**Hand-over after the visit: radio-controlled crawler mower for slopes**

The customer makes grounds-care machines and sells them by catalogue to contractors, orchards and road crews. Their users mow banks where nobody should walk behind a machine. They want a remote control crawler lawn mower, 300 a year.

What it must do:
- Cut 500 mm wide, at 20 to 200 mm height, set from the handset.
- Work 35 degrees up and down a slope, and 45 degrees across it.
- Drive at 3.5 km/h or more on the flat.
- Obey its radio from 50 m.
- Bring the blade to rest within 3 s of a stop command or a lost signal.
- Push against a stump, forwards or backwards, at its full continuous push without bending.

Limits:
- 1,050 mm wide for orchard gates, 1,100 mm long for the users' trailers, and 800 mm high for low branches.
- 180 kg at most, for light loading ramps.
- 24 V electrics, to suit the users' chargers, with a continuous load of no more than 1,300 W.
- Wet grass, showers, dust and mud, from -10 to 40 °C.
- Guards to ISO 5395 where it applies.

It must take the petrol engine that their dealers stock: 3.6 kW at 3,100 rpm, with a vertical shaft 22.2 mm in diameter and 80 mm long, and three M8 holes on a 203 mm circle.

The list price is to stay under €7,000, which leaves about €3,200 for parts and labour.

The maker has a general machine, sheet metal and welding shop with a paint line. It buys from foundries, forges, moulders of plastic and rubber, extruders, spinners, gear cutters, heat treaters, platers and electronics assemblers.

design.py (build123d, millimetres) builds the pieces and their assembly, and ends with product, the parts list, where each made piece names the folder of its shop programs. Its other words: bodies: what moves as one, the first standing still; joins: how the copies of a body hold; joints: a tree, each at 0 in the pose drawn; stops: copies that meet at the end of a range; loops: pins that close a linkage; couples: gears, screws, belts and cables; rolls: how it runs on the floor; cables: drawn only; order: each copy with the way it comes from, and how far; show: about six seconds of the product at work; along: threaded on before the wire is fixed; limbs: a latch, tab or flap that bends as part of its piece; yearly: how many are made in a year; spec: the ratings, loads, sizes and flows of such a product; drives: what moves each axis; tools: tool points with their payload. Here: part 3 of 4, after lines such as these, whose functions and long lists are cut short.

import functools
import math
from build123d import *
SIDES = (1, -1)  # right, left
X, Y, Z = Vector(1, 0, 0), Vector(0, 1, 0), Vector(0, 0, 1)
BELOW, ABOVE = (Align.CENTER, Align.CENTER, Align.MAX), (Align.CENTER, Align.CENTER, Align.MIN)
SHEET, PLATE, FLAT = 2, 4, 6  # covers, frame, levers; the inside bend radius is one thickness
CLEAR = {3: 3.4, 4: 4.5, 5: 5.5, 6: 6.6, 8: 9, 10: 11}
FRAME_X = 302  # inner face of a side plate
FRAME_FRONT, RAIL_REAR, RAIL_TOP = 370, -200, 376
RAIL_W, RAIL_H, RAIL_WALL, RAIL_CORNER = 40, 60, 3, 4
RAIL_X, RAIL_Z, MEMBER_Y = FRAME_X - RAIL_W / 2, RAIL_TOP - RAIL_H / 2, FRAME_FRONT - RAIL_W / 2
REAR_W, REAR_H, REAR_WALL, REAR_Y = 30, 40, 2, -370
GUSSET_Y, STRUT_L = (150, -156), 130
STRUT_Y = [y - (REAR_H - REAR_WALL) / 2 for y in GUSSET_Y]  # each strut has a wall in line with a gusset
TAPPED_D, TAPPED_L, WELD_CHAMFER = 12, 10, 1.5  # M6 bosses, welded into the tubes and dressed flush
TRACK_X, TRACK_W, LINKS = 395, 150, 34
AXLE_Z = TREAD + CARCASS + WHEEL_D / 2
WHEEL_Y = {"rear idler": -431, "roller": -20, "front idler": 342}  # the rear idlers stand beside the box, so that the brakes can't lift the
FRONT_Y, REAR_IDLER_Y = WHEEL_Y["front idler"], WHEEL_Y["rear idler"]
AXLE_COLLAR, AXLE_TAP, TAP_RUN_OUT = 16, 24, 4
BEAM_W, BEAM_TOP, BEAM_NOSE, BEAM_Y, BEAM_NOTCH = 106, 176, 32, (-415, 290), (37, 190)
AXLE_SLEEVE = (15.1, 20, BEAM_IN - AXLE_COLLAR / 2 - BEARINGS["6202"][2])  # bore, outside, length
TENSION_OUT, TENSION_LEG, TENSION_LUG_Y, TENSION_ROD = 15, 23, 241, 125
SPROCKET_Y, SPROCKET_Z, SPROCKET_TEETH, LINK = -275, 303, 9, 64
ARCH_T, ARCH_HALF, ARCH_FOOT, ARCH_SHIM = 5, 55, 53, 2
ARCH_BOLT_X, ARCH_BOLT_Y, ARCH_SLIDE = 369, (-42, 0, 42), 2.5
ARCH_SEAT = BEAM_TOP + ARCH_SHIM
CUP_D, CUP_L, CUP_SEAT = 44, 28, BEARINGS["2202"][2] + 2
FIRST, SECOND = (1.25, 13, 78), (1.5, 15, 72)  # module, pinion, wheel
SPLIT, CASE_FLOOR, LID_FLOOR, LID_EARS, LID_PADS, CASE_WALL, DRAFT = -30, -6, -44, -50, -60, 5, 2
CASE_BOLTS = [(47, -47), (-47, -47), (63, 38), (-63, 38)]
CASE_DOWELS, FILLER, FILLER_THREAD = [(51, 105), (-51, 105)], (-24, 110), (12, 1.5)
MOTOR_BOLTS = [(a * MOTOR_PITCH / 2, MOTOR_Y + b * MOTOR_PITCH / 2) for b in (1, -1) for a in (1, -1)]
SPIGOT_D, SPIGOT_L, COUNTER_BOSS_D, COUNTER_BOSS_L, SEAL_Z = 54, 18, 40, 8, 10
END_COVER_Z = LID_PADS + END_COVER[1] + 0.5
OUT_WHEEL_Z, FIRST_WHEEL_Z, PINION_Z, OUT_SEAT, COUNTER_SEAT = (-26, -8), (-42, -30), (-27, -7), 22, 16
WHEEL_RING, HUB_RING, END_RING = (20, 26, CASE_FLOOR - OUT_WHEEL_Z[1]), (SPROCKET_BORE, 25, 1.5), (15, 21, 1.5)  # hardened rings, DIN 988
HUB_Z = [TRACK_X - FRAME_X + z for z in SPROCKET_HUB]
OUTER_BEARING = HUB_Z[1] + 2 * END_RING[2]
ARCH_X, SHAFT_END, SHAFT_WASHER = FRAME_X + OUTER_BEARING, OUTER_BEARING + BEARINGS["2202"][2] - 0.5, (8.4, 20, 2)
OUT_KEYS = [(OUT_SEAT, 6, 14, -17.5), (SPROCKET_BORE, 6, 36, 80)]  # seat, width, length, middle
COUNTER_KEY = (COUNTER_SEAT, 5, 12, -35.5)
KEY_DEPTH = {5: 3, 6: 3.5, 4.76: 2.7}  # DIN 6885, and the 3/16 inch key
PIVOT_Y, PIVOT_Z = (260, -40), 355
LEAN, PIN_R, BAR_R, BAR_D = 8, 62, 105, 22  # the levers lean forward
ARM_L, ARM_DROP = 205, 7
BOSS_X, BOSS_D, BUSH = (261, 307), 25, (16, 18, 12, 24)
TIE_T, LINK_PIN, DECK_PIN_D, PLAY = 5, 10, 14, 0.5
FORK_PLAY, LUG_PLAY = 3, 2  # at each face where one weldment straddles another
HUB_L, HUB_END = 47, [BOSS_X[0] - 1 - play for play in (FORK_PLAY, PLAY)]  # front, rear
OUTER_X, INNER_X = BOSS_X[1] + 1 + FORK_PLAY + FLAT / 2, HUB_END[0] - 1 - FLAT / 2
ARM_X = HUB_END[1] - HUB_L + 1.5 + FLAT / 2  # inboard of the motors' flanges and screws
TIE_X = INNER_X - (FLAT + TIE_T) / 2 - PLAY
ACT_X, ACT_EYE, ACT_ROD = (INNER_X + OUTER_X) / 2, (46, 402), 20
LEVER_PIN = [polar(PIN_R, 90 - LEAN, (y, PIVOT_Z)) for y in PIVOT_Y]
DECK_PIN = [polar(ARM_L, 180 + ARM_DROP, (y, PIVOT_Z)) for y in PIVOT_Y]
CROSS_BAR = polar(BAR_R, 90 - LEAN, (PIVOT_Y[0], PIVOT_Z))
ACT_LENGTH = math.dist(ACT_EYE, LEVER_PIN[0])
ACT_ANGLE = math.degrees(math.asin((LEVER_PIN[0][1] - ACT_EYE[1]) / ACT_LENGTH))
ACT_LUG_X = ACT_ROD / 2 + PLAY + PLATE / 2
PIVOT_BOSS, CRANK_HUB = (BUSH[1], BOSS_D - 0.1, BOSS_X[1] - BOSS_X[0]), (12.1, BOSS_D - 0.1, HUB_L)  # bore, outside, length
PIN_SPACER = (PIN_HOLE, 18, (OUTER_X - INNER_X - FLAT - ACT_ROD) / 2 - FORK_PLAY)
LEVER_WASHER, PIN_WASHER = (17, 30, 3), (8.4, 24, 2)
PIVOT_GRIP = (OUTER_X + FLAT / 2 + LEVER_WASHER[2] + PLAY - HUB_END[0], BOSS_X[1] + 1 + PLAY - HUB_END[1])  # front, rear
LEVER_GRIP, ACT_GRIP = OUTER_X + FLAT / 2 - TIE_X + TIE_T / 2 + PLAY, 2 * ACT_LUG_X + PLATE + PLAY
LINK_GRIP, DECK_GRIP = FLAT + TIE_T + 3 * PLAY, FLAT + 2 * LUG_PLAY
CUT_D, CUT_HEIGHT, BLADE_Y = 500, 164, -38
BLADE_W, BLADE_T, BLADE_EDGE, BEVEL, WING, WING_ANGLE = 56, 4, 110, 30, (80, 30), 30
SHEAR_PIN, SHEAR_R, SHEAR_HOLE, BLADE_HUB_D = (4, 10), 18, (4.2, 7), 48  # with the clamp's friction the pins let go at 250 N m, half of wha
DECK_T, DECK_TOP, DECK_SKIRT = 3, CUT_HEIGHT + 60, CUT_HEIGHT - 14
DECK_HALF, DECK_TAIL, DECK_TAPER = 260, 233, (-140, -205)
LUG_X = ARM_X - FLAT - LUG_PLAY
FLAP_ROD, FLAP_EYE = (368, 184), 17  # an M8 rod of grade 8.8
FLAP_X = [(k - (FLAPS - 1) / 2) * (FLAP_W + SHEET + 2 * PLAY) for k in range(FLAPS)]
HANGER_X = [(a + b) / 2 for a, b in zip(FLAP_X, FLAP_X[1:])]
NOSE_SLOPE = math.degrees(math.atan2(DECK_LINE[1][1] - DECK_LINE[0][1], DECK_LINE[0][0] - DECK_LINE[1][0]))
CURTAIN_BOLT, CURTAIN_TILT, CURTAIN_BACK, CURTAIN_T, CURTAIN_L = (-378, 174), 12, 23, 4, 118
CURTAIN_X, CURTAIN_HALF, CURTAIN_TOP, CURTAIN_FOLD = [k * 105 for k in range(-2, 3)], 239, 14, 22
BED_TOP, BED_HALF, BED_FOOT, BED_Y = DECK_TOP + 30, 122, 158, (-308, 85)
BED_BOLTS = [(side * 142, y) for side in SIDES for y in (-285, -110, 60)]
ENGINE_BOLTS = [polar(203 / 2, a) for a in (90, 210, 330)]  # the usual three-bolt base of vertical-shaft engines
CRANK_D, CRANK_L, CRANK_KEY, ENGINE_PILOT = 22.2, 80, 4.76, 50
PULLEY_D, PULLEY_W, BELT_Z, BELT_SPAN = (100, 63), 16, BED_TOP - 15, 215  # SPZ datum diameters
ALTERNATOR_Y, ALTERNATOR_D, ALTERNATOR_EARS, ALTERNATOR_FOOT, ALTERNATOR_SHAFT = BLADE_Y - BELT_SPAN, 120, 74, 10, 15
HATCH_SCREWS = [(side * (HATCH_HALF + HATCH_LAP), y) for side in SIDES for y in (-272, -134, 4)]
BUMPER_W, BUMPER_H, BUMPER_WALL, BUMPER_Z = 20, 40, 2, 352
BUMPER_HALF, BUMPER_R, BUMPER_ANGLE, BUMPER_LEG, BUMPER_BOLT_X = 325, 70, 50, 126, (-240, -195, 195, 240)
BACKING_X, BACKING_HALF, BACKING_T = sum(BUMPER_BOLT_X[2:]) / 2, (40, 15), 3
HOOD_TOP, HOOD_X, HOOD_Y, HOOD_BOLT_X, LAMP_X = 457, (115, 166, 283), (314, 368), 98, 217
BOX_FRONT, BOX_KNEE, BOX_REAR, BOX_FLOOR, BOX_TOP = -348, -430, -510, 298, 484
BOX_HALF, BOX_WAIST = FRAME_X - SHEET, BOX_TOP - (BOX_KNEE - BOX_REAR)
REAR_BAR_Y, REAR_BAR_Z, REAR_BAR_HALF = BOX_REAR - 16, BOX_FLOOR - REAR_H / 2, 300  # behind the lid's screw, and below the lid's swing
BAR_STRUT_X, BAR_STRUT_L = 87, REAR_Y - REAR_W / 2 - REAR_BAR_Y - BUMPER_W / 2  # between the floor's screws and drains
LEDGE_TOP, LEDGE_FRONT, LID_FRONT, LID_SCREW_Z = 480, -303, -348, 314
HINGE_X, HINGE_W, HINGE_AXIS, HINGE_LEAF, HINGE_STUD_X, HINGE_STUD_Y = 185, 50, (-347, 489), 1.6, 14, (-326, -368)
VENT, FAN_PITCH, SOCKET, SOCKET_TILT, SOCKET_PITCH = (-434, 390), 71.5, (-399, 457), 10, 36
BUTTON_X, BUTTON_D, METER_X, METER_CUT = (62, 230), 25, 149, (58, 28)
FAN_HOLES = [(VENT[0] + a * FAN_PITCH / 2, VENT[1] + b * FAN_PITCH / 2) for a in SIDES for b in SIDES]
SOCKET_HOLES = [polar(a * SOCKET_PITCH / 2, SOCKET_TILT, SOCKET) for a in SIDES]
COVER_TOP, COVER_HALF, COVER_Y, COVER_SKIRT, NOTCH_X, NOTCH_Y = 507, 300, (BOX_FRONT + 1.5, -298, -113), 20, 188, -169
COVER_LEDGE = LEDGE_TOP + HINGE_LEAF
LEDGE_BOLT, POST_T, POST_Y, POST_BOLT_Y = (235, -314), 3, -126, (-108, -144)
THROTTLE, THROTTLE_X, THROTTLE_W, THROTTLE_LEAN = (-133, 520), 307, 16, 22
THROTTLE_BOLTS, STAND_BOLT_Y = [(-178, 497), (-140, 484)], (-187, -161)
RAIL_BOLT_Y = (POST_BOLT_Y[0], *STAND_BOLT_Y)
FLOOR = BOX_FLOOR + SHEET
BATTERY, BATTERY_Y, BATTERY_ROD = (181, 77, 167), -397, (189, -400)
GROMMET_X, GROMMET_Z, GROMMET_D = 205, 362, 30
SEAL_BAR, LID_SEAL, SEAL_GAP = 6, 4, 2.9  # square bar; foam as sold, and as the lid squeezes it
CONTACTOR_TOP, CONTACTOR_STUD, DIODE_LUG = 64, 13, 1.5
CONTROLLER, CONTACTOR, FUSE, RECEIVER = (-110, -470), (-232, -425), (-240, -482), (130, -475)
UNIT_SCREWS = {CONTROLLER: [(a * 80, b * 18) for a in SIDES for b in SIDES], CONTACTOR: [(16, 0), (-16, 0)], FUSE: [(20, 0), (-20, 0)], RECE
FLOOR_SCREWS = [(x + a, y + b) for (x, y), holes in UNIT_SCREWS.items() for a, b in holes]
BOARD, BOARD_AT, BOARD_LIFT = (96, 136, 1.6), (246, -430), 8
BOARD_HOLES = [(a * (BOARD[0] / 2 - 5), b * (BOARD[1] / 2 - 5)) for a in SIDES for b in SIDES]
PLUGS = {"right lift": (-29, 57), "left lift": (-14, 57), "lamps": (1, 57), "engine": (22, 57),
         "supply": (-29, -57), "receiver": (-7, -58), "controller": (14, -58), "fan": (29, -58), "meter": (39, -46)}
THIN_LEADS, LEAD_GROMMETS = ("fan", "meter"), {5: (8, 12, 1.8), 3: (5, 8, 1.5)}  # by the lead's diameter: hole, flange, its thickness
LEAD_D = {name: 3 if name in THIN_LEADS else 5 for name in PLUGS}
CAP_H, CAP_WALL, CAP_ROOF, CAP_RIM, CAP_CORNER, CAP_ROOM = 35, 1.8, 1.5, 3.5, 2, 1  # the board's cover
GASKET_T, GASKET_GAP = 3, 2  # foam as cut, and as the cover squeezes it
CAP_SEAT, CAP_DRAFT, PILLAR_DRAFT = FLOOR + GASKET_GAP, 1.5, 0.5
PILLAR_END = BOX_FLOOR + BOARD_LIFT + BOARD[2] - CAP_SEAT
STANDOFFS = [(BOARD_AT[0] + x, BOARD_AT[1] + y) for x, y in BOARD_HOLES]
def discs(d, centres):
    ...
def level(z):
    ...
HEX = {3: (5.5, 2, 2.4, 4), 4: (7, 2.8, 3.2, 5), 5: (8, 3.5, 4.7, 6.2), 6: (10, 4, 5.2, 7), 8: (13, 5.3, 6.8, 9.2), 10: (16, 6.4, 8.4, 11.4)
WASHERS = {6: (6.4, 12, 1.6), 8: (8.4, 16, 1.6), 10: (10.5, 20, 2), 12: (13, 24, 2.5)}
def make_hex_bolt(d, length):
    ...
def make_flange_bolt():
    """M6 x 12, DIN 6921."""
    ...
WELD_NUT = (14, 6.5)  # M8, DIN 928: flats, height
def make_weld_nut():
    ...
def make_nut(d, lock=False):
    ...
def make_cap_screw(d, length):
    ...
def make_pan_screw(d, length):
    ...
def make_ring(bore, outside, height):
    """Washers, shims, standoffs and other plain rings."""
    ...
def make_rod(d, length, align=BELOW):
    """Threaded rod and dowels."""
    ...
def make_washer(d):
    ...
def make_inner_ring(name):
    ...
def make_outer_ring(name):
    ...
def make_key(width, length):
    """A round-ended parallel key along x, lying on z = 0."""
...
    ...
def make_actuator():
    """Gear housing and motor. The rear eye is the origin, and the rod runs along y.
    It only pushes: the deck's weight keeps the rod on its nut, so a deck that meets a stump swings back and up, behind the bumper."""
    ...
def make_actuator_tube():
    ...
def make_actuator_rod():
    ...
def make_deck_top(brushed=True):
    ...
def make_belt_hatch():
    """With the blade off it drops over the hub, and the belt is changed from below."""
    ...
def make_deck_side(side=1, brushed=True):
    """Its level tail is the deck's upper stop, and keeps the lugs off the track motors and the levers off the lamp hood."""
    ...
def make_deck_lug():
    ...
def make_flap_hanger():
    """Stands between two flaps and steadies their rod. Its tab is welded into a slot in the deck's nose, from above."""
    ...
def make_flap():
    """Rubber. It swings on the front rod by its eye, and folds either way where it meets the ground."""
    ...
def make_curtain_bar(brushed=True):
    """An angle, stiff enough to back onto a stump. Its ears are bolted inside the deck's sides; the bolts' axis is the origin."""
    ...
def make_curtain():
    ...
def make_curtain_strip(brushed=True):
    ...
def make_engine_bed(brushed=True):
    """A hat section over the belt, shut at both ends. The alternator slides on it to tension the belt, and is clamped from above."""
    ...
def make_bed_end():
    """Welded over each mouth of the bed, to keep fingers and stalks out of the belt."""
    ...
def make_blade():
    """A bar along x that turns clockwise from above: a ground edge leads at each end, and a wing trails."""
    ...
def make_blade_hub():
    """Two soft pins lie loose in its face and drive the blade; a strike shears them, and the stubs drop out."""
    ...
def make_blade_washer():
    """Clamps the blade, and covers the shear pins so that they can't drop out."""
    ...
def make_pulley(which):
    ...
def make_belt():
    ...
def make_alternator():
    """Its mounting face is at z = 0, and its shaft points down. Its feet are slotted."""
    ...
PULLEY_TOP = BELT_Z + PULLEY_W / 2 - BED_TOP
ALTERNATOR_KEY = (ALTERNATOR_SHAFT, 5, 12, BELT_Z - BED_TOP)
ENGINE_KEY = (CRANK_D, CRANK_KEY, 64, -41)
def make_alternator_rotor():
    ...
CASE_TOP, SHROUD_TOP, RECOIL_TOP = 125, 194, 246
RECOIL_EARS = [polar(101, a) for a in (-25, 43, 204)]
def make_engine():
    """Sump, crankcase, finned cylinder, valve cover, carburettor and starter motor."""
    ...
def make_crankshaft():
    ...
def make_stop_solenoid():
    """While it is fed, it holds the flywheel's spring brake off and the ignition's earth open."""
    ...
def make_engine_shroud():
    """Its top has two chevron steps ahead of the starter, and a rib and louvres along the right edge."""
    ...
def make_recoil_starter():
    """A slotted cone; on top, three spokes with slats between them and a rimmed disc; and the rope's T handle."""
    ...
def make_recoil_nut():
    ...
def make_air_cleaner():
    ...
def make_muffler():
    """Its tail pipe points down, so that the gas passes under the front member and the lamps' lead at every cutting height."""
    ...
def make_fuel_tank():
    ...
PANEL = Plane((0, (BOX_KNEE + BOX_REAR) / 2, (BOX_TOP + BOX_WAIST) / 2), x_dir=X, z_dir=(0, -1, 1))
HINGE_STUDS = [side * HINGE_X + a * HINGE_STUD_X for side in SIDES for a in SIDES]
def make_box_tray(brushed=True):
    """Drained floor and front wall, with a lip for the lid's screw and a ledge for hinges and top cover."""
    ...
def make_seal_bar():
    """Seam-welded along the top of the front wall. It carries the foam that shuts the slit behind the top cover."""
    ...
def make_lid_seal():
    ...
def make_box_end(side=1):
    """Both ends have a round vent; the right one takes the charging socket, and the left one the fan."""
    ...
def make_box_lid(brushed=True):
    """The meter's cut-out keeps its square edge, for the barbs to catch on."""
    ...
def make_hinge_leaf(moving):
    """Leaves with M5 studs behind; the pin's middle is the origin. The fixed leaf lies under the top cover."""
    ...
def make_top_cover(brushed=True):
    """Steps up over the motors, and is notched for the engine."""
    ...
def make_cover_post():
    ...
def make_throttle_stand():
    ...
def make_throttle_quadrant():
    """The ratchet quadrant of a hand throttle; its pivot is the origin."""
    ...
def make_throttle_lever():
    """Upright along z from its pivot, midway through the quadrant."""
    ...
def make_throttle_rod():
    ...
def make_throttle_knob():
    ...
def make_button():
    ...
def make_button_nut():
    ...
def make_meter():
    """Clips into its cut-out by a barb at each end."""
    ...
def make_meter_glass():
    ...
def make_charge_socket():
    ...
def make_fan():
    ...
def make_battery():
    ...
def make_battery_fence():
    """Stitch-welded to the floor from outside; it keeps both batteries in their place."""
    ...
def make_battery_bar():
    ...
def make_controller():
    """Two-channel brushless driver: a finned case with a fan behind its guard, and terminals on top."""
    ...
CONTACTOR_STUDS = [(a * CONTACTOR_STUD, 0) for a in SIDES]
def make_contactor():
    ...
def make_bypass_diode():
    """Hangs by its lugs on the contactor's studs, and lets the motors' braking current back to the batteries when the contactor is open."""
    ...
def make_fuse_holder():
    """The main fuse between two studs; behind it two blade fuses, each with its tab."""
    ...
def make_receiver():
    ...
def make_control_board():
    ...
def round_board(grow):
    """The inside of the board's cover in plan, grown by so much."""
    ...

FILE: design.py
def board_cover_room():
    """The inside of the board's cover, as its core leaves it: a pillar comes down on each of the board's holes."""
    under = CAP_H - CAP_ROOF
    with BuildPart() as room:
        extrude(round_board(0), under, taper=CAP_DRAFT)
        fillet(room.edges().group_by(Axis.Z)[-1], CAP_ROOF / 2)
        extrude(level(PILLAR_END) * discs(CLEAR[3] + 2 * CAP_ROOF, BOARD_HOLES), under - PILLAR_END, taper=-PILLAR_DRAFT, mode=Mode.SUBTRACT)
        fillet([edge for root in room.faces().sort_by(Axis.Z)[-1].inner_wires() for edge in root.edges()], CAP_ROOF / 3)
    return room.part


def make_board_cover():
    """Shuts the board off from the vent. Its pillars clamp the board on the standoffs, its rim squeezes the gasket, and each lead leaves by a grommet."""
    with BuildPart() as cover:
        extrude(round_board(CAP_WALL), CAP_H, taper=CAP_DRAFT)
        fillet(cover.edges().group_by(Axis.Z)[-1], 1.5 * CAP_ROOF)
        extrude(round_board(CAP_RIM), CAP_WALL)
        fillet(cover.faces().filter_by(Plane.XY).sort_by(Axis.Z)[1].inner_wires()[0].edges(), CAP_WALL / 2)
        add(board_cover_room(), mode=Mode.SUBTRACT)
        extrude(level(PILLAR_END) * discs(CLEAR[3], BOARD_HOLES), CAP_H - PILLAR_END, taper=-PILLAR_DRAFT, mode=Mode.SUBTRACT)
        with BuildSketch(level(CAP_H)):
            for name, place in PLUGS.items():
                add(discs(LEAD_GROMMETS[LEAD_D[name]][0], [place]))
        extrude(amount=-CAP_ROOF, mode=Mode.SUBTRACT)
    return cover.part


def make_cover_gasket():
    with BuildPart() as gasket:
        extrude(round_board(CAP_RIM), GASKET_T)
        extrude(round_board(0), GASKET_T, mode=Mode.SUBTRACT)
    return gasket.part


# ---------------------------------------------------------------- places

def outward(side, x, y, z):
    """On that side of the machine, with the piece's z pointing outward and its y up."""
    return Location(Plane((side * x, y, z), x_dir=(0, side, 0), z_dir=(side, 0, 0)))


def inward(side, x, y, z):
    return outward(side, x, y, z) * OVER


def leaning(side, x, pivot, angle):
    """For a link that runs along y from its pivot, raised by angle."""
    return Pos(side * x, *pivot) * Rot(angle, 0, 0)


def gearbox(side, place=OUTPUT, z=0):
    return outward(side, FRAME_X, SPROCKET_Y, SPROCKET_Z) * Pos(*place, z)


def keyed(seat):
    d, width, _, middle = seat
    return Pos(d / 2 - KEY_DEPTH[width], 0, middle) * Rot(0, 90, 0)


OVER, FORWARD, REARWARD, QUARTER = Rot(0, 180, 0), Rot(-90, 0, 0), Rot(90, 0, 0), Rot(0, 0, 90)
PIVOTS = [(side, (y, PIVOT_Z)) for y in PIVOT_Y for side in SIDES]  # front right, front left, rear right, rear left
HUB_ENDS = [end for end in HUB_END for side in SIDES]
ARCHES = [Pos(side * ARCH_X, SPROCKET_Y, 0) * Rot(0, 0, 90 - 90 * side) for side in SIDES]
ARCH_BOLTS = [(side * ARCH_BOLT_X, SPROCKET_Y + y) for side in SIDES for y in ARCH_BOLT_Y]
AXLES = [outward(side, TRACK_X, y, AXLE_Z) for side in SIDES for y in WHEEL_Y.values()]
BEAM_FACES = [(side * TRACK_X + face * BEAM_W / 2, face) for side in SIDES for face in SIDES]
TENSIONERS = [Pos(x, 0, AXLE_Z) * Rot(0, 90 - 90 * face, 0) for x, face in BEAM_FACES]
ACTUATORS = [leaning(side, ACT_X, ACT_EYE, ACT_ANGLE) for side in SIDES]
BUMPER = Pos(0, FRAME_FRONT + BUMPER_W / 2, BUMPER_Z)
ENGINE, ALTERNATOR = Pos(0, BLADE_Y, BED_TOP), Pos(0, ALTERNATOR_Y, BED_TOP)
SPINDLE = Pos(0, BLADE_Y, CUT_HEIGHT) * Rot(0, 0, -90)
CURTAIN = Pos(0, *CURTAIN_BOLT) * Rot(-CURTAIN_TILT, 0, 0)
HANGERS = [Pos(x, *FLAP_ROD) * Rot(-NOSE_SLOPE, 0, 0) for x in HANGER_X]
THROTTLE_LEVER = Pos(THROTTLE_X + THROTTLE_W / 2, *THROTTLE) * Rot(-THROTTLE_LEAN, 0, 0)
CHARGE_SOCKET = outward(1, FRAME_X, *SOCKET) * Rot(0, 0, SOCKET_TILT)
BATTERY_TOP = FLOOR + BATTERY[2]
SEAL_SEAT = Pos(0, BOX_FRONT - SHEET - SEAL_BAR / 2, BOX_TOP - SHEET - SEAL_GAP)
CAP_TOP = Pos(*BOARD_AT, CAP_SEAT + CAP_H)

if __name__ == "__main__":
    def copies(piece, places):
        return [place * piece for place in places]

    wheel_seats = [axle * Pos(0, 0, z) for axle in AXLES for z in (-SEAT_END, AXLE_COLLAR / 2)]
    counter_seats = [gearbox(s, COUNTER, z) for s in SIDES for z in (CASE_FLOOR, COUNTER_ENDS[0])]
    lid_seats = [gearbox(s, z=SHAFT_START) for s in SIDES]
    arch_seats = [gearbox(s, z=OUTER_BEARING) for s in SIDES]
    case_seats = [gearbox(s, z=CASE_FLOOR) for s in SIDES]
    motors = [gearbox(s, MOTOR, LID_PADS) for s in SIDES]
    hubs = [inward(s, end, *pivot) for end, (s, pivot) in zip(HUB_ENDS, PIVOTS)]
    link_pins = [outward(s, INNER_X + FLAT / 2 + PLAY, *LEVER_PIN[1]) for s in SIDES]
    lever_pins = [outward(s, OUTER_X + FLAT / 2 + PLAY, *LEVER_PIN[0]) for s in SIDES]
    actuator_pins = [outward(s, ACT_X + ACT_GRIP / 2, *ACT_EYE) for s in SIDES]
    pin_ends = [pin * Pos(0, 0, -grip) * OVER for pins, grip in ((link_pins, LINK_GRIP), (lever_pins, LEVER_GRIP), (actuator_pins, ACT_GRIP)) for pin in pins]
    tension_line = [place * Pos(TENSION_OUT, 0, 0) for place in TENSIONERS]
    bracket_back = FRONT_Y - TENSION_LEG

    assembly = Compound(children=[
        Pos(0, MEMBER_Y, RAIL_Z) * make_front_member(),  # Front member-1
        Pos(0, REAR_Y, BOX_FLOOR - REAR_H / 2) * make_rear_member(),  # Rear member-1
        *copies(make_bar_strut(), [Pos(s * BAR_STRUT_X, REAR_Y - REAR_W / 2, REAR_BAR_Z) for s in SIDES]),  # Bar strut
        Pos(0, REAR_BAR_Y, REAR_BAR_Z) * make_rear_bar(),  # Rear bar-1
        *copies(make_sleeve(*crush_sleeve(RAIL_W)), [Pos(x, FRAME_FRONT - RAIL_W, BUMPER_Z) * FORWARD for x in BUMPER_BOLT_X]),  # Member sleeve
        *copies(make_rail(), [Pos(s * RAIL_X, 0, RAIL_Z) for s in SIDES]),  # Rail
        *copies(make_tapped_boss(), [Pos(s * x, y, RAIL_TOP - TAPPED_L) for s in SIDES for x, y in (*((RAIL_X, y) for y in RAIL_BOLT_Y), (HOOD_BOLT_X, MEMBER_Y))]),  # Tapped boss
        Pos(FRAME_X, 0, 0) * make_side_plate(1),  # Right side plate-1
        Pos(-FRAME_X, 0, 0) * make_side_plate(-1),  # Left side plate-1
        *copies(make_strut(), [Pos(s * (FRAME_X - REAR_W / 2), y, RAIL_TOP - RAIL_H - STRUT_L) for s in SIDES for y in STRUT_Y]),  # Strut
        *copies(make_pivot_boss(), [outward(s, BOSS_X[0], *pivot) for s, pivot in PIVOTS]),  # Pivot boss
        *copies(make_beam(), [Pos(s * TRACK_X, 0, 0) for s in SIDES]),  # Track beam
        *copies(make_gusset(), [Pos(s * (FRAME_X + PLATE), y, BEAM_TOP + PLATE) * Rot(0, 0, 90 - 90 * s) for s in SIDES for y in GUSSET_Y]),  # Gusset
        *copies(make_tension_lug(), [place * Pos(0, TENSION_LUG_Y, 0) for place in TENSIONERS]),  # Tension lug
        *copies(make_actuator_lug(), [Pos(s * ACT_X + a * ACT_LUG_X, *ACT_EYE) for s in SIDES for a in SIDES]),  # Actuator lug
        Pos(0, 0, 0) * make_box_tray(),  # Box tray-1
        SEAL_SEAT * Pos(0, 0, -SEAL_BAR / 2) * make_seal_bar(),  # Seal bar-1
        Pos(FRAME_X - SHEET / 2, 0, 0) * make_box_end(1),  # Right box end-1
        Pos(SHEET / 2 - FRAME_X, 0, 0) * make_box_end(-1),  # Left box end-1
        *copies(make_bush(), [place for s, pivot in PIVOTS for place in (outward(s, BOSS_X[1], *pivot), inward(s, BOSS_X[0], *pivot))]),  # Pivot bush

        *copies(make_wheel(), AXLES),  # Wheel
        *copies(make_outer_ring("6202"), wheel_seats),  # Wheel bearing outer
        *copies(make_inner_ring("6202"), wheel_seats),  # Wheel bearing inner
        *copies(make_circlip(), [axle * Pos(0, 0, SEAT_END) for axle in AXLES]),  # Wheel circlip
        *copies(make_axle(), AXLES),  # Axle
        *copies(make_sleeve(*AXLE_SLEEVE), [axle * end * Pos(0, 0, SEAT_END) for axle in AXLES for end in (Pos(), OVER)]),  # Axle sleeve
        *copies(make_washer(10), [outward(face, face * x, y, AXLE_Z) for x, face in BEAM_FACES for y in WHEEL_Y.values() if y != FRONT_Y]),  # Axle washer
        *copies(make_hex_bolt(10, 25), [outward(face, face * x + (PLATE if y == FRONT_Y else WASHERS[10][2]), y, AXLE_Z) for x, face in BEAM_FACES for y in WHEEL_Y.values()]),  # Axle bolt
        *copies(make_tension_bracket(), [place * Pos(0, FRONT_Y, 0) for place in TENSIONERS]),  # Tension bracket
        *copies(make_rod(10, TENSION_ROD), [place * Pos(0, bracket_back + PLATE + 1, 0) * FORWARD for place in tension_line]),  # Tension rod
        *copies(make_nut(10), [place * Pos(0, y, 0) * way for place in tension_line for y, way in ((bracket_back, REARWARD), (TENSION_LUG_Y + FLAT / 2, FORWARD), (TENSION_LUG_Y - FLAT / 2, REARWARD))]),  # Tension nut
        *copies(make_track(), [Pos(s * TRACK_X, 0, 0) for s in SIDES]),  # Track

        *copies(make_gear_case(), [gearbox(s) for s in SIDES]),  # Gear case
        *copies(make_gear_lid(), [gearbox(s) for s in SIDES]),  # Gear lid
        *copies(make_rod(*DOWEL, ABOVE), [gearbox(s, place, SPLIT - DOWEL[1] / 2) for s in SIDES for place in CASE_DOWELS]),  # Case dowel
        *copies(make_cap_screw(8, 35), [gearbox(s, place, LID_EARS) * OVER for s in SIDES for place in CASE_BOLTS]),  # Case screw
        *copies(make_hex_bolt(8, 16), [gearbox(s, place, PLATE) for s in SIDES for place in CASE_BOLTS]),  # Gearbox bolt
        *copies(make_ring(12.2, 15.5, 1.5), [gearbox(s, FILLER) for s in SIDES]),  # Filler ring
        *copies(make_screw_plug(), [gearbox(s, FILLER, 1.5) for s in SIDES]),  # Filler plug
        *copies(make_shaft_seal(), [gearbox(s, z=SEAL_Z) for s in SIDES]),  # Shaft seal
        *copies(make_end_cover(), [gearbox(s, z=END_COVER_Z) for s in SIDES]),  # End cover
        *copies(make_outer_ring("6004"), case_seats),  # Output bearing outer
        *copies(make_inner_ring("6004"), case_seats),  # Output bearing inner
        *copies(make_outer_ring("6202"), lid_seats),  # End bearing outer
        *copies(make_inner_ring("6202"), lid_seats),  # End bearing inner
        *copies(make_outer_ring("2202"), arch_seats),  # Arch bearing outer
        *copies(make_inner_ring("2202"), arch_seats),  # Arch bearing inner
        *copies(make_outer_ring("6001"), counter_seats),  # Counter bearing outer
        *copies(make_inner_ring("6001"), counter_seats),  # Counter bearing inner
        *copies(make_output_shaft(), [gearbox(s) for s in SIDES]),  # Output shaft
        *copies(make_gear_wheel("output"), [gearbox(s) for s in SIDES]),  # Output wheel
        *copies(make_key(*OUT_KEYS[0][1:3]), [gearbox(s) * keyed(OUT_KEYS[0]) for s in SIDES]),  # Output key
        *copies(make_ring(*WHEEL_RING), [gearbox(s, z=OUT_WHEEL_Z[1]) for s in SIDES]),  # Wheel ring
        *copies(make_countershaft(), [gearbox(s, COUNTER) * QUARTER for s in SIDES]),  # Countershaft
        *copies(make_gear_wheel("first"), [gearbox(s, COUNTER) * QUARTER for s in SIDES]),  # First wheel
        *copies(make_key(*COUNTER_KEY[1:3]), [gearbox(s, COUNTER) * QUARTER * keyed(COUNTER_KEY) for s in SIDES]),  # Counter key
        *copies(make_motor(), motors),  # Track motor
        *copies(make_motor_brake(), motors),  # Motor brake
        *copies(make_motor_rotor(), [motor * QUARTER for motor in motors]),  # Motor rotor
        *copies(make_cap_screw(6, 55), [gearbox(s, place, LID_PADS - 10) * OVER for s in SIDES for place in MOTOR_BOLTS[:2]]),  # Long motor screw
        *copies(make_cap_screw(6, 20), [gearbox(s, place, LID_PADS - 10) * OVER for s in SIDES for place in MOTOR_BOLTS[2:]]),  # Short motor screw
        *copies(make_sprocket(), [gearbox(s, z=TRACK_X - FRAME_X) for s in SIDES]),  # Sprocket
        *copies(make_key(*OUT_KEYS[1][1:3]), [gearbox(s) * keyed(OUT_KEYS[1]) for s in SIDES]),  # Sprocket key
        *copies(make_ring(*HUB_RING), [gearbox(s, z=HUB_SHOULDER) for s in SIDES]),  # Hub ring
        *copies(make_ring(*END_RING), [gearbox(s, z=HUB_Z[1] + k * END_RING[2]) for s in SIDES for k in range(2)]),  # Sprocket shim
        *copies(make_ring(*SHAFT_WASHER), [gearbox(s, z=SHAFT_END + 0.5) for s in SIDES]),  # Shaft washer
        *copies(make_hex_bolt(8, 16), [gearbox(s, z=SHAFT_END + 0.5 + SHAFT_WASHER[2]) for s in SIDES]),  # Shaft bolt
        *copies(make_arch(), [place * Pos(0, 0, ARCH_SEAT) for place in ARCHES]),  # Arched bracket
        *copies(make_bearing_cup(), [gearbox(s, z=OUTER_BEARING + CUP_L) * OVER for s in SIDES]),  # Bearing cup
        *copies(make_arch_shim(), [place * Pos(0, 0, BEAM_TOP) for place in ARCHES]),  # Arch shim
        *copies(make_washer(8), [Pos(*bolt, ARCH_SEAT + ARCH_T) for bolt in ARCH_BOLTS]),  # Arch washer
        *copies(make_hex_bolt(8, 25), [Pos(*bolt, ARCH_SEAT + ARCH_T + WASHERS[8][2]) for bolt in ARCH_BOLTS]),  # Arch bolt
        *copies(make_nut(8, True), [Pos(*bolt, BEAM_TOP - PLATE) * OVER for bolt in ARCH_BOLTS]),  # Arch nut

        outward(1, 0, *CROSS_BAR) * make_cross_bar(),  # Cross bar-1
        *copies(make_outer_lever(), [leaning(s, OUTER_X, pivot, 90 - LEAN) for s, pivot in PIVOTS[:2]]),  # Outer lever
        *copies(make_inner_lever(), [leaning(s, INNER_X, pivot, 90 - LEAN) for s, pivot in PIVOTS[:2]]),  # Inner lever
        *copies(make_crank_lever(), [leaning(s, INNER_X, pivot, 90 - LEAN) for s, pivot in PIVOTS[2:]]),  # Crank lever
        *copies(make_deck_arm(), [leaning(s, ARM_X, pivot, 180 + ARM_DROP) for s, pivot in PIVOTS]),  # Deck arm
        *copies(make_weld_nut(), [outward(s, ARM_X + FLAT / 2, *pin) for pin in DECK_PIN for s in SIDES]),  # Arm nut
        *copies(make_sleeve(*CRANK_HUB), hubs),  # Crank hub
        *copies(make_ring(*LEVER_WASHER), [outward(s, OUTER_X + FLAT / 2 + PLAY / 2, *pivot) for s, pivot in PIVOTS[:2]]),  # Lever washer
        *copies(make_pin(*pivot_pin_sizes(PIVOT_GRIP[0])), [outward(s, HUB_END[0] + PIVOT_GRIP[0], *pivot) for s, pivot in PIVOTS[:2]]),  # Front pivot pin
        *copies(make_pin(*pivot_pin_sizes(PIVOT_GRIP[1])), [outward(s, HUB_END[1] + PIVOT_GRIP[1], *pivot) for s, pivot in PIVOTS[2:]]),  # Rear pivot pin
        *copies(make_washer(12), [hub * Pos(0, 0, HUB_L) for hub in hubs]),  # Pivot washer
        *copies(make_nut(12, True), [hub * Pos(0, 0, HUB_L + WASHERS[12][2]) for hub in hubs]),  # Pivot nut
        *copies(make_tie_rod(), [Pos(s * TIE_X, *LEVER_PIN[1]) for s in SIDES]),  # Tie rod
        *copies(make_actuator(), ACTUATORS),  # Actuator
        *copies(make_actuator_tube(), ACTUATORS),  # Actuator tube
        *copies(make_actuator_rod(), [place * Pos(0, ACT_LENGTH, 0) for place in ACTUATORS]),  # Actuator rod
        *copies(make_sleeve(*PIN_SPACER), [outward(s, x, *LEVER_PIN[0]) for s in SIDES for x in (INNER_X + (FLAT + FORK_PLAY) / 2, ACT_X + (ACT_ROD + FORK_PLAY) / 2)]),  # Pin spacer
        *copies(make_pin(*link_pin_sizes(LINK_GRIP)), link_pins),  # Link pin
        *copies(make_pin(*link_pin_sizes(LEVER_GRIP)), lever_pins),  # Lever pin
        *copies(make_pin(*link_pin_sizes(ACT_GRIP)), actuator_pins),  # Actuator pin
        *copies(make_ring(*PIN_WASHER), pin_ends),  # Pin washer
        *copies(make_nut(8, True), [end * Pos(0, 0, PIN_WASHER[2]) for end in pin_ends]),  # Pin nut
        *copies(make_pin(*deck_pin_sizes()), [inward(s, ARM_X - FLAT / 2 - DECK_GRIP, *pin) for pin in DECK_PIN for s in SIDES]),  # Deck pin

        Pos(0, 0, 0) * make_deck_top(),  # Deck top-1
        Pos(0, 0, 0) * make_deck_side(1),  # Right deck side-1
        Pos(0, 0, 0) * make_deck_side(-1),  # Left deck side-1
        *copies(make_deck_lug(), [Pos(s * LUG_X, *pin) for pin in DECK_PIN for s in SIDES]),  # Deck lug
        *copies(make_flap_hanger(), HANGERS),  # Flap hanger
        *copies(make_clinch_nut(), [Pos(x, y, DECK_TOP) for x, y in HATCH_SCREWS]),  # Hatch nut
        Pos(0, 0, DECK_TOP - DECK_T - SHEET) * make_belt_hatch(),  # Belt hatch-1
        *copies(make_hex_bolt(6, 12), [Pos(x, y, DECK_TOP - DECK_T - SHEET) * OVER for x, y in HATCH_SCREWS]),  # Hatch screw
        *copies(make_flap(), [Pos(x, *FLAP_ROD) for x in FLAP_X]),  # Front flap
        outward(1, 275, *FLAP_ROD) * make_rod(8, 550),  # Flap rod-1
        *copies(make_nut(8, True), [outward(s, DECK_HALF + DECK_T, *FLAP_ROD) for s in SIDES]),  # Flap rod nut
        *copies(make_nut(8), [inward(s, DECK_HALF, *FLAP_ROD) for s in SIDES]),  # Flap stop nut
        *copies(make_ring(*PIN_WASHER), [inward(s, DECK_HALF - HEX[8][2], *FLAP_ROD) for s in SIDES]),  # Flap washer
        CURTAIN * make_curtain_bar(),  # Curtain bar-1
        CURTAIN * Pos(0, -CURTAIN_BACK, 0) * make_curtain(),  # Rear curtain-1
        CURTAIN * Pos(0, -CURTAIN_BACK - CURTAIN_T, 0) * make_curtain_strip(),  # Curtain strip-1
        *copies(make_hex_bolt(6, 20), [CURTAIN * Pos(x, -CURTAIN_BACK - CURTAIN_T - DECK_T, 0) * REARWARD for x in CURTAIN_X]),  # Curtain screw
        *copies(make_nut(6, True), [CURTAIN * Pos(x, DECK_T - CURTAIN_BACK, 0) * FORWARD for x in CURTAIN_X]),  # Strip nut
        *copies(make_hex_bolt(8, 16), [outward(s, DECK_TAIL + DECK_T, *CURTAIN_BOLT) for s in SIDES]),  # Curtain bolt
        *copies(make_nut(8, True), [inward(s, DECK_TAIL - DECK_T, *CURTAIN_BOLT) for s in SIDES]),  # Curtain nut
        Pos(0, 0, 0) * make_engine_bed(),  # Engine bed-1
        *copies(make_bed_end(), [Pos(0, y - way * DECK_T / 2, DECK_TOP) for y, way in zip(BED_Y, SIDES)]),  # Bed end
        *copies(make_weld_nut(), [ALTERNATOR * Pos(a * ALTERNATOR_EARS, 0, -PLATE) * OVER for a in SIDES]),  # Alternator nut
        *copies(make_hex_bolt(8, 20), [Pos(x, y, DECK_TOP - DECK_T) * OVER for x, y in BED_BOLTS]),  # Bed bolt
        *copies(make_nut(8, True), [Pos(x, y, DECK_TOP + PLATE) for x, y in BED_BOLTS]),  # Bed nut
        ENGINE * make_engine(),  # Engine-1

        ENGINE * make_engine_shroud(),  # Engine shroud-1
        ENGINE * Pos(0, 0, SHROUD_TOP) * make_recoil_starter(),  # Recoil starter-1
        *copies(make_recoil_nut(), [ENGINE * Pos(*ear, SHROUD_TOP + 3) for ear in RECOIL_EARS]),  # Recoil nut
        ENGINE * make_air_cleaner(),  # Air cleaner-1
        ENGINE * make_muffler(),  # Muffler-1
        ENGINE * make_fuel_tank(),  # Fuel tank-1
        ENGINE * make_stop_solenoid(),  # Stop solenoid-1
        ENGINE * make_crankshaft(),  # Crankshaft-1
        ENGINE * keyed(ENGINE_KEY) * make_key(*ENGINE_KEY[1:3]),  # Crank key-1
        *copies(make_hex_bolt(8, 20), [ENGINE * Pos(x, y, -PLATE) * OVER for x, y in ENGINE_BOLTS]),  # Engine bolt
        Pos(0, BLADE_Y, BELT_Z) * make_pulley("engine"),  # Engine pulley-1
        Pos(0, BLADE_Y, CUT_HEIGHT + BLADE_T) * make_blade_hub(),  # Blade hub-1
        *copies(make_rod(*SHEAR_PIN, ABOVE), [SPINDLE * Pos(a * SHEAR_R, 0, 0) for a in SIDES]),  # Blade pin
        SPINDLE * make_blade(),  # Blade-1
        SPINDLE * OVER * make_blade_washer(),  # Blade washer-1
        SPINDLE * Pos(0, 0, -PLATE) * OVER * make_hex_bolt(10, 35),  # Blade bolt-1
        ALTERNATOR * make_alternator(),  # Alternator-1
        ALTERNATOR * make_alternator_rotor(),  # Alternator rotor-1
        ALTERNATOR * keyed(ALTERNATOR_KEY) * make_key(*ALTERNATOR_KEY[1:3]),  # Alternator key-1
        Pos(0, ALTERNATOR_Y, BELT_Z) * make_pulley("alternator"),  # Alternator pulley-1
        Pos(0, ALTERNATOR_Y, BELT_Z - PULLEY_W / 2) * OVER * make_ring(6.4, 18, 1.6),  # Pulley washer-1
        Pos(0, ALTERNATOR_Y, BELT_Z - PULLEY_W / 2 - 1.6) * OVER * make_hex_bolt(6, 16),  # Pulley bolt-1
        *copies(make_washer(8), [ALTERNATOR * Pos(a * ALTERNATOR_EARS, 0, ALTERNATOR_FOOT) for a in SIDES]),  # Alternator washer
        *copies(make_hex_bolt(8, 25), [ALTERNATOR * Pos(a * ALTERNATOR_EARS, 0, ALTERNATOR_FOOT + WASHERS[8][2]) for a in SIDES]),  # Alternator bolt
        Pos(0, BLADE_Y, BELT_Z) * make_belt(),  # Belt-1

        BUMPER * make_bumper(),  # Bumper-1
        *copies(make_sleeve(*crush_sleeve(BUMPER_W)), [Pos(x, FRAME_FRONT, BUMPER_Z) * FORWARD for x in BUMPER_BOLT_X]),  # Bumper sleeve
        *copies(make_tube_plug(), [BUMPER * Location(Plane(tip, x_dir=Z, z_dir=way)) for tip, way in map(bumper_end, SIDES)] + [Location(Plane((s * REAR_BAR_HALF, REAR_BAR_Y, REAR_BAR_Z), x_dir=Z, z_dir=(s, 0, 0))) for s in SIDES]),  # Bumper plug
        *copies(make_backing_plate(), [Pos(s * BACKING_X, FRAME_FRONT - RAIL_W, BUMPER_Z) * REARWARD for s in SIDES]),  # Backing plate
        *copies(make_hex_bolt(10, 80), [Pos(x, FRAME_FRONT + BUMPER_W, BUMPER_Z) * FORWARD for x in BUMPER_BOLT_X]),  # Bumper bolt
        *copies(make_nut(10, True), [Pos(x, FRAME_FRONT - RAIL_W - BACKING_T, BUMPER_Z) * REARWARD for x in BUMPER_BOLT_X]),  # Bumper nut
        *copies(make_lamp(), [Pos(s * LAMP_X, MEMBER_Y, RAIL_TOP) for s in SIDES]),  # Lamp
        *copies(make_lamp_lens(), [Pos(s * LAMP_X, MEMBER_Y, RAIL_TOP) for s in SIDES]),  # Lamp lens
        *copies(make_hex_bolt(6, 12), [Pos(s * LAMP_X, MEMBER_Y, RAIL_TOP - RAIL_WALL) * OVER for s in SIDES]),  # Lamp bolt
        Pos(0, 0, 0) * make_lamp_hood(),  # Lamp hood-1
        *copies(make_flange_bolt(), [Pos(s * HOOD_BOLT_X, MEMBER_Y, RAIL_TOP + SHEET) for s in SIDES]),  # Hood bolt

        *copies(make_clinch_nut(), [Pos(s * BATTERY_ROD[0], BATTERY_ROD[1], BOX_FLOOR) * OVER for s in SIDES] + [Pos(s * LEDGE_BOLT[0], LEDGE_BOLT[1], LEDGE_TOP - SHEET) * OVER for s in SIDES] + [Pos(0, BOX_REAR + 2 * SHEET, LID_SCREW_Z) * FORWARD]),  # Clinch nut
        *copies(make_grommet(), [Pos(s * GROMMET_X, BOX_FRONT, GROMMET_Z) * FORWARD for s in SIDES]),  # Grommet
        Pos(0, BATTERY_Y, FLOOR) * make_battery_fence(),  # Battery fence-1
        *copies(make_battery(), [Pos(s * (BATTERY[0] + PLAY) / 2, BATTERY_Y, FLOOR) for s in SIDES]),  # Battery
        *copies(make_rod(6, 185), [Pos(s * BATTERY_ROD[0], BATTERY_ROD[1], BATTERY_TOP + 12) for s in SIDES]),  # Battery rod
        Pos(0, BATTERY_ROD[1], BATTERY_TOP) * make_battery_bar(),  # Battery bar-1
        *copies(make_nut(6, True), [Pos(s * BATTERY_ROD[0], BATTERY_ROD[1], BATTERY_TOP + PLATE) for s in SIDES]),  # Battery nut
        Pos(*CONTROLLER, FLOOR) * make_controller(),  # Motor controller-1
        Pos(*CONTACTOR, FLOOR) * make_contactor(),  # Contactor-1
        Pos(*CONTACTOR, FLOOR + CONTACTOR_TOP) * make_bypass_diode(),  # Bypass diode-1
        *copies(make_nut(8), [Pos(*CONTACTOR, FLOOR + CONTACTOR_TOP) * Pos(*stud, DIODE_LUG) for stud in CONTACTOR_STUDS]),  # Stud nut
        Pos(*FUSE, FLOOR) * make_fuse_holder(),  # Main fuse-1
        Pos(*RECEIVER, FLOOR) * make_receiver(),  # Receiver-1
        *copies(make_pan_screw(4, 10), [Pos(x, y, BOX_FLOOR) * OVER for x, y in FLOOR_SCREWS]),  # Floor screw
        *copies(make_ring(3, 4.2, BOARD_LIFT), [Pos(x, y, BOX_FLOOR) for x, y in STANDOFFS]),  # Standoff
        Pos(*BOARD_AT, BOX_FLOOR + BOARD_LIFT) * make_control_board(),  # Control board-1
        Pos(*BOARD_AT, CAP_SEAT) * make_board_cover(),  # Board cover-1
        Pos(*BOARD_AT, CAP_SEAT - GASKET_T) * make_cover_gasket(),  # Cover gasket-1
        *copies(make_lead_grommet(5), [CAP_TOP * Pos(*place) for name, place in PLUGS.items() if name not in THIN_LEADS]),  # Lead grommet
        *copies(make_lead_grommet(3), [CAP_TOP * Pos(*PLUGS[name]) for name in THIN_LEADS]),  # Small grommet
        *copies(make_pan_screw(3, 35), [CAP_TOP * Pos(*place) for place in BOARD_HOLES]),  # Board screw
        inward(-1, BOX_HALF, *VENT) * make_fan(),  # Fan-1
        *copies(make_pan_screw(4, 35), [outward(-1, FRAME_X, *hole) for hole in FAN_HOLES]),  # Fan screw
        *copies(make_nut(4, True), [inward(-1, BOX_HALF - 25, *hole) for hole in FAN_HOLES]),  # Fan nut
        CHARGE_SOCKET * make_charge_socket(),  # Charge socket-1
        *copies(make_pan_screw(3, 10), [outward(1, FRAME_X + 3, *hole) for hole in SOCKET_HOLES]),  # Socket screw
        *copies(make_nut(3, True), [inward(1, BOX_HALF, *hole) for hole in SOCKET_HOLES]),  # Socket nut
        SEAL_SEAT * make_lid_seal(),  # Lid seal-1
        Pos(0, 0, 0) * make_box_lid(),  # Box lid-1
        *copies(make_hinge_leaf(0), [Pos(s * HINGE_X, *HINGE_AXIS) for s in SIDES]),  # Fixed leaf
        *copies(make_hinge_leaf(1), [Pos(s * HINGE_X, *HINGE_AXIS) for s in SIDES]),  # Lid leaf
        *copies(make_nut(5, True), [Pos(x, y, top - SHEET) * OVER for y, top in zip(HINGE_STUD_Y, (LEDGE_TOP, BOX_TOP)) for x in HINGE_STUDS]),  # Hinge nut
        *copies(make_button(), [PANEL * Pos(x, 0, 0) for x in BUTTON_X]),  # Button
        *copies(make_button_nut(), [PANEL * Pos(x, 0, -SHEET) for x in BUTTON_X]),  # Button nut
        PANEL * Pos(METER_X, 0, 0) * make_meter(),  # Meter-1
        PANEL * Pos(METER_X, 0, 0) * make_meter_glass(),  # Meter glass-1
        Pos(0, BOX_REAR, LID_SCREW_Z) * REARWARD * make_flange_bolt(),  # Lid screw-1
        *copies(make_cover_post(), [Pos(s * RAIL_X, 0, 0) for s in SIDES]),  # Cover post
        *copies(make_clinch_nut(), [Pos(s * RAIL_X, POST_BOLT_Y[1], COVER_TOP - SHEET - POST_T) * OVER for s in SIDES]),  # Post nut
        *copies(make_hex_bolt(6, 12), [Pos(s * RAIL_X, POST_BOLT_Y[0], RAIL_TOP + POST_T) for s in SIDES]),  # Post bolt
        *copies(make_washer(6), [Pos(s * LEDGE_BOLT[0], LEDGE_BOLT[1], LEDGE_TOP) for s in SIDES]),  # Cover washer
        Pos(0, 0, 0) * make_top_cover(),  # Top cover-1
        *copies(make_flange_bolt(), [Pos(s * x, y, z) for x, y, z in ((*LEDGE_BOLT, COVER_LEDGE + SHEET), (RAIL_X, POST_BOLT_Y[1], COVER_TOP)) for s in SIDES]),  # Cover bolt
        Pos(0, 0, 0) * make_throttle_stand(),  # Throttle stand-1
        *copies(make_hex_bolt(6, 16), [Pos(RAIL_X, y, RAIL_TOP + FLAT) for y in STAND_BOLT_Y]),  # Stand bolt
        Pos(THROTTLE_X, *THROTTLE) * make_throttle_quadrant(),  # Throttle quadrant-1
        THROTTLE_LEVER * make_throttle_lever(),  # Throttle lever-1
        THROTTLE_LEVER * make_throttle_rod(),  # Throttle rod-1
        THROTTLE_LEVER * make_throttle_knob(),  # Throttle knob-1
        *copies(make_hex_bolt(6, 22), [outward(1, THROTTLE_X + THROTTLE_W, *bolt) for bolt in THROTTLE_BOLTS]),  # Throttle bolt
    ])


# ---------------------------------------------------------------- product

BLUE, BLACK, PLATED, STEEL = "#0b3cc1 paint", "black paint", "zinc steel", "mild steel S235"
GEAR_STEEL, TURNING_STEEL = "case-hardening steel 16MnCr5", "free-cutting steel 11SMnPb30"
PIN_STEEL = "alloy steel 42CrMo4"  # heat-treated bar
PITCHES = {3: 0.5, 4: 0.7, 5: 0.8, 6: 1, 8: 1.25, 10: 1.5, 12: 1.75, BUTTON_D: 1}
SIDE_NAMES = {1: "right", 2: "left"}  # by copy number
RATIO = FIRST[2] / FIRST[1] * SECOND[2] / SECOND[1]


def c(piece, *numbers):
    return [f"{piece}-{k}" for k in numbers or (1,)]


def each(piece, count, group=1):
    """The copies of the group'th set of count."""
    return c(piece, *range((group - 1) * count + 1, group * count + 1))


def thread(d, start, end, male=False, pitch=None):
    return {"male": male, "d": d, "pitch": pitch or PITCHES[d], "from": list(start), "to": list(end)}


def tapped(d, places, start, end):
    return [thread(d, (x, y, start), (x, y, end)) for x, y in places]


def pin_thread(sizes):
    d, _, start, end = sizes[3]
    return [thread(d, (0, 0, end), (0, 0, start), True)]


def made(material, finish, threads=None):
    return {"material": material, "finish": finish, **({"threads": threads} if threads else {})}


def unit(name, material, finish, grams, **more):
    return {"bought": name, "material": material, "finish": finish, "grams": grams, **more}


ENGINE_UNIT = "vertical-shaft petrol engine 196 cc, 3.6 kW at 3100 rpm, pressure-lubricated, recoil and 24 V electric start, 3 N m spring-applied flywheel brake with ignition earth and 24 V continuous-duty release solenoid, shaft 22.2 mm"
MOTOR_UNIT = "brushless motor 24 V 500 W 3000 rpm, 90 mm flange, pinion shaft, Hall sensors and 2 N m spring-applied holding brake"
ACTUATOR_UNIT = "electric linear actuator 24 V, 1500 N, push only, 6 mm/s, stroke 60, self-locking to 3000 N at rest, with end switches"
ALTERNATOR_UNIT, LAMP_UNIT = "permanent-magnet alternator 28 V 55 A with rectifier and regulator", "LED work lamp 24 V 12 W"
HINGE_UNIT, THROTTLE_UNIT = "stud-fixing hinge 50 mm", "hand throttle lever with friction quadrant and locking knob"
BUTTON_UNIT, METER_UNIT = "stainless push button 25 mm, latching, flush, 24 V 5 A", "battery meter 24 V, 61 x 33, snap-in"

made_pieces = {
    "Tapped boss": made(STEEL, BLUE, tapped(6, [(0, 0)], TAPPED_L, 0)),
    **{name: made(STEEL, BLUE) for name in ("Front member", "Rail", "Member sleeve", "Rear member", "Rear bar", "Bar strut", "Right side plate", "Left side plate", "Strut", "Seal bar", "Pivot boss", "Track beam", "Gusset", "Tension lug", "Actuator lug")},
    **{name: made("steel DC01", BLUE) for name in ("Box tray", "Right box end", "Left box end", "Battery fence", "Box lid", "Top cover", "Lamp hood")},
    **{name: made(STEEL, BLACK) for name in ("Arched bracket", "Bearing cup", "Cross bar", "Outer lever", "Inner lever", "Crank lever", "Deck arm", "Crank hub", "Tie rod", "Bumper", "Bumper sleeve",
                                             "Deck top", "Right deck side", "Left deck side", "Deck lug", "Flap hanger", "Engine bed", "Bed end", "Curtain bar", "Curtain strip", "Cover post", "Battery bar")},
    "Belt hatch": made("steel DC01", BLACK),
    **{name: made(STEEL, PLATED) for name in ("Blade washer", "Arch shim", "Backing plate")},
    "Throttle stand": made(STEEL, BLACK, [thread(6, (THROTTLE_X, *bolt), (THROTTLE_X - FLAT, *bolt)) for bolt in THROTTLE_BOLTS]),  # S355, for a hand's push on the knob
    "Tension bracket": made(STEEL, PLATED, [thread(10, (TENSION_OUT, -TENSION_LEG, 0), (TENSION_OUT, PLATE - TENSION_LEG, 0))]),
    **{name: made("rubber EPDM", "#38383a rubber") for name in ("Rear curtain", "Front flap")},
    "Board cover": made("PC-ABS V0", "black plastic"),
    "Cover gasket": made("foam", "black rubber"),  # closed-cell EPDM, self-adhesive
    "Wheel": made("cast iron", BLACK),
    "Sprocket": made("ductile iron", BLACK),
    "Axle": made(TURNING_STEEL, "steel", [thread(10, (0, 0, end * AXLE_END), (0, 0, end * (AXLE_END - AXLE_TAP))) for end in SIDES]),
    "Axle sleeve": made(TURNING_STEEL, PLATED),
    "Pin spacer": made("acetal (POM)", "black plastic"),
    "Gear case": made("aluminium A356", BLACK, tapped(8, CASE_BOLTS, SPLIT, 0) + tapped(6, MOTOR_BOLTS[:2], SPLIT, -1.5) + [thread(FILLER_THREAD[0], (*FILLER, CASE_FLOOR), (*FILLER, 0), pitch=FILLER_THREAD[1])]),
    "Gear lid": made("aluminium A356", BLACK, tapped(6, MOTOR_BOLTS[2:], LID_PADS, LID_PADS + MOTOR_TAP[0])),
    "Output shaft": made("alloy steel 42CrMo4", "steel", tapped(8, [OUTPUT], SHAFT_END, SHAFT_END - SHAFT_TAP)),
    **{name: made(GEAR_STEEL, "steel") for name in ("Output wheel", "First wheel", "Countershaft")},
    **{name: made(TURNING_STEEL, PLATED, pin_thread(pivot_pin_sizes(grip))) for name, grip in zip(("Front pivot pin", "Rear pivot pin"), PIVOT_GRIP)},
    **{name: made(PIN_STEEL, PLATED, pin_thread(link_pin_sizes(grip))) for name, grip in (("Link pin", LINK_GRIP), ("Actuator pin", ACT_GRIP), ("Lever pin", LEVER_GRIP))},
    "Deck pin": made(PIN_STEEL, PLATED, pin_thread(deck_pin_sizes())),
    **{name: made("steel C45", "blackened steel") for name in ("Blade hub", "Engine pulley", "Alternator pulley")},
    "Blade": made("alloy steel 42CrMo4", "blackened steel"),
    "Control board": made("FR4", "green plastic"),
}

# Screws without a lock nut, the deck pins and the battery rods are set with medium thread-locker; the lid's screw is left dry. The blade's bolt is grade 10.9.
standard_parts = {
    "ISO4017 M6x12": ("Hatch screw", "Lamp bolt", "Post bolt"), "ISO4017 M6x16": ("Pulley bolt", "Stand bolt"), "ISO4017 M6x20": ("Curtain screw",), "ISO4017 M6x22": ("Throttle bolt",),
    "ISO4017 M8x16": ("Gearbox bolt", "Curtain bolt", "Shaft bolt"), "ISO4017 M8x20": ("Bed bolt", "Engine bolt"), "ISO4017 M8x25": ("Arch bolt", "Alternator bolt"),
    "ISO4017 M10x25": ("Axle bolt",), "ISO4017 M10x35": ("Blade bolt",), "ISO4017 M10x80": ("Bumper bolt",),
    "ISO4762 M6x20": ("Short motor screw",), "ISO4762 M6x55": ("Long motor screw",), "ISO4762 M8x35": ("Case screw",),
    "ISO7045 M3x35": ("Board screw",), "ISO7045 M3x10": ("Socket screw",), "ISO7045 M4x10": ("Floor screw",), "ISO7045 M4x35": ("Fan screw",),
    "ISO4032 M8": ("Flap stop nut", "Stud nut"), "ISO4032 M10": ("Tension nut",),
    "ISO10511 M3": ("Socket nut",), "ISO10511 M4": ("Fan nut",), "ISO7040 M5": ("Hinge nut",), "ISO7040 M6": ("Strip nut", "Battery nut"),
    "ISO7040 M8": ("Pin nut", "Arch nut", "Flap rod nut", "Curtain nut", "Bed nut"), "ISO7040 M10": ("Bumper nut",), "ISO7040 M12": ("Pivot nut",),
    "ISO7089 M6": ("Cover washer",), "ISO7089 M8": ("Arch washer", "Alternator washer"), "ISO7089 M10": ("Axle washer",), "ISO7089 M12": ("Pivot washer",), "ISO7089 M16": ("Lever washer",),
    f"ROD M10x{TENSION_ROD}": ("Tension rod",), "ROD M8x550": ("Flap rod",), "ROD M6x185": ("Battery rod",), "ISO2338 5x12": ("Case dowel",), "ISO2338 4x10": ("Blade pin",),
    "CLINCH M6": ("Clinch nut", "Post nut", "Hatch nut"), "STANDOFF M3x8": ("Standoff",),
}

bought_units = {
    "Track": unit(f"rubber track belt {TRACK_W} x {LINK} x {LINKS}, steel cord and cross-bars", "rubber", "#2c2d31 rubber", 7970),
    "Pivot bush": unit("flanged composite bush 16 x 18 x 12, flange 24", "mild steel strip with sintered bronze and PTFE lining", "tin-plated steel", 6.3),
    "Wheel circlip": unit("bore circlip DIN 472 35 x 1.5, groove 37 x 1.6", "spring steel", "blackened steel", 3.5, flexible=True),
    "Shaft seal": unit("rotary shaft seal 20 x 35 x 7, type A, nbr", "rubber", "black rubber", 10),
    "End cover": unit("sealing end cover 28 x 4, type EC, nbr on a steel cup", "rubber", "black rubber", 4),
    **{f"{name} bearing {ring}": unit("sealed ball bearing 6202-2RS, 15 x 35 x 11", "bearing steel", "steel", grams) for name in ("Wheel", "End") for ring, grams in (("outer", 31), ("inner", 14))},
    **{f"Arch bearing {ring}": unit("sealed self-aligning ball bearing 2202-2RS, 15 x 35 x 14", "bearing steel", "steel", grams) for ring, grams in (("outer", 41), ("inner", 19))},
    **{f"Output bearing {ring}": unit("sealed ball bearing 6004-2RS, 20 x 42 x 12", "bearing steel", "steel", grams) for ring, grams in (("outer", 48), ("inner", 21))},
    **{f"Counter bearing {ring}": unit("sealed ball bearing 6001-2RS, 12 x 28 x 8", "bearing steel", "steel", grams) for ring, grams in (("outer", 16), ("inner", 6))},
    "Filler plug": unit("screw plug DIN908 M12x1.5, steel, hexagon socket 6", STEEL, PLATED, 13.4, threads=[thread(FILLER_THREAD[0], (0, 0, -2.25), (0, 0, -12), True, FILLER_THREAD[1])]),
    "Filler ring": unit("copper sealing ring 12 x 15.5 x 1.5", "copper", "copper", 1),
    "Output key": unit("parallel key DIN6885 A 6 x 6 x 14, steel C45", "steel C45", "steel", 3.6),
    "Sprocket key": unit("parallel key DIN6885 A 6 x 6 x 36, steel C45", "steel C45", "steel", 9.8),
    **{name: unit("parallel key DIN6885 A 5 x 5 x 12, steel C45", "steel C45", "steel", 2.1) for name in ("Counter key", "Alternator key")},
    "Crank key": unit("parallel key 3/16 x 3/16 x 2-1/2 inch, round ends", "steel C45", "steel", 11),
    "Wheel ring": unit("support ring DIN 988 S 20 x 26 x 2", "spring steel", "steel", 3.4),
    "Hub ring": unit("support ring DIN 988 S 18 x 25 x 1.5", "spring steel", "steel", 2.8),
    "Sprocket shim": unit("support ring DIN 988 S 15 x 21 x 1.5", "spring steel", "steel", 2),
    "Shaft washer": unit("plain washer 8.4 x 20 x 2", "steel", PLATED, 4.1),
    **{name: unit("large or penny washer ISO7093 M8, 24 x 2, zinc steel", "mild steel", PLATED, 6.2) for name in ("Pin washer", "Flap washer")},
    **{name: unit("square weld nut DIN 928 M8", STEEL, BLACK, 7.3, threads=tapped(8, [OUTPUT], 0, WELD_NUT[1])) for name in ("Arm nut", "Alternator nut")},
    **{name: unit("hex flange bolt M6 x 12, class 8.8, zinc plated, DIN 6921", "steel, class 8.8", PLATED, 7.5, threads=[thread(6, (0, 0, -2), (0, 0, -12), True)]) for name in ("Hood bolt", "Lid screw", "Cover bolt")},
    "Pulley washer": unit("large washer ISO 7093 M6, 6.4 x 18 x 1.6", "steel", PLATED, 2.8),
    "Track motor": unit(MOTOR_UNIT, "aluminium and steel", BLACK, 2300),
    "Motor brake": unit(MOTOR_UNIT, "steel", PLATED, 900),
    "Motor rotor": unit(MOTOR_UNIT, "steel", "steel", 1000),
    "Actuator": unit(ACTUATOR_UNIT, "aluminium and zinc", "#a4a4a8 paint", 560),
    "Actuator tube": unit(ACTUATOR_UNIT, "aluminium", "aluminium", 140),
    "Actuator rod": unit(ACTUATOR_UNIT, "stainless steel", "chrome", 200),
    "Engine": unit(ENGINE_UNIT, "aluminium", "aluminium", 7200, threads=tapped(8, ENGINE_BOLTS, 0, 22)),
    "Engine shroud": unit(ENGINE_UNIT, "PP", "#47474b plastic", 600),
    "Recoil starter": unit(ENGINE_UNIT, "steel", "#242427 paint", 650),
    "Recoil nut": unit(ENGINE_UNIT, "steel", PLATED, 4),
    "Air cleaner": unit(ENGINE_UNIT, "PP", "#47474b plastic", 300),
    "Muffler": unit(ENGINE_UNIT, "steel", "#3a3a3e paint", 900),
    "Fuel tank": unit(ENGINE_UNIT, "HDPE", "black plastic", 450),
    "Stop solenoid": unit(ENGINE_UNIT, "steel and copper", PLATED, 900),
    "Crankshaft": unit(ENGINE_UNIT, "steel", "steel", 3400, threads=tapped(10, [OUTPUT], -CRANK_L, 30 - CRANK_L)),
    "Alternator": unit(ALTERNATOR_UNIT, "aluminium and steel", "aluminium", 2900),
    "Alternator rotor": unit(ALTERNATOR_UNIT, "steel", "steel", 1400, threads=tapped(6, [OUTPUT], PULLEY_TOP - PULLEY_W + PLAY, PULLEY_TOP + PLAY)),
    "Belt": unit("cogged narrow V-belt XPZ 687, 9.7 x 8", "rubber", "black rubber", 45, flexible=True),
    "Bumper plug": unit("tube end plug or cap, plug for tube 40 x 20 x 1-2", "polyethylene", "black plastic", 5.2),
    "Lamp": unit(LAMP_UNIT, "aluminium", BLACK, 190, threads=tapped(6, [OUTPUT], 0, 14)),
    "Lamp lens": unit(LAMP_UNIT, "PC", "clear", 10),
    "Grommet": unit("rubber grommet for a 30 mm hole, 30 x 24, 2 mm panel", "rubber", "black rubber", 4, flexible=True),
    "Lead grommet": unit("rubber grommet for an 8 mm hole, 8 x 5, 1.5 mm panel", "rubber", "black rubber", 0.5, flexible=True),
    "Small grommet": unit("rubber grommet for a 5 mm hole, 5 x 3, 1.5 mm panel", "rubber", "black rubber", 0.2, flexible=True),
    "Lid seal": unit(f"self-adhesive foam sealing tape {SEAL_BAR} x {LID_SEAL}, closed-cell EPDM", "foam", "black rubber", 3),
    "Battery": unit("sealed lead-acid battery 12 V 20 Ah, 181 x 77 x 167", "ABS and lead", "black plastic", 6000),
    "Motor controller": unit("two-channel brushless motor controller 24 V, 2 x 60 A peak, fan-cooled, with a key input that feeds its gate drive and brake outputs, and a fused 24 V 15 A output", "aluminium", "aluminium", 1100, threads=tapped(4, UNIT_SCREWS[CONTROLLER], 0, 10)),
    "Contactor": unit("contactor 24 V 150 A, continuous duty, stud terminals", "steel", "brass", 330,
                      threads=tapped(4, UNIT_SCREWS[CONTACTOR], 0, 10) + [thread(8, (*stud, CONTACTOR_TOP), (*stud, CONTACTOR_TOP + 14), True) for stud in CONTACTOR_STUDS]),
    "Bypass diode": unit("power diode 100 V 80 A with two M8 lugs", "copper and epoxy", "black plastic", 30),
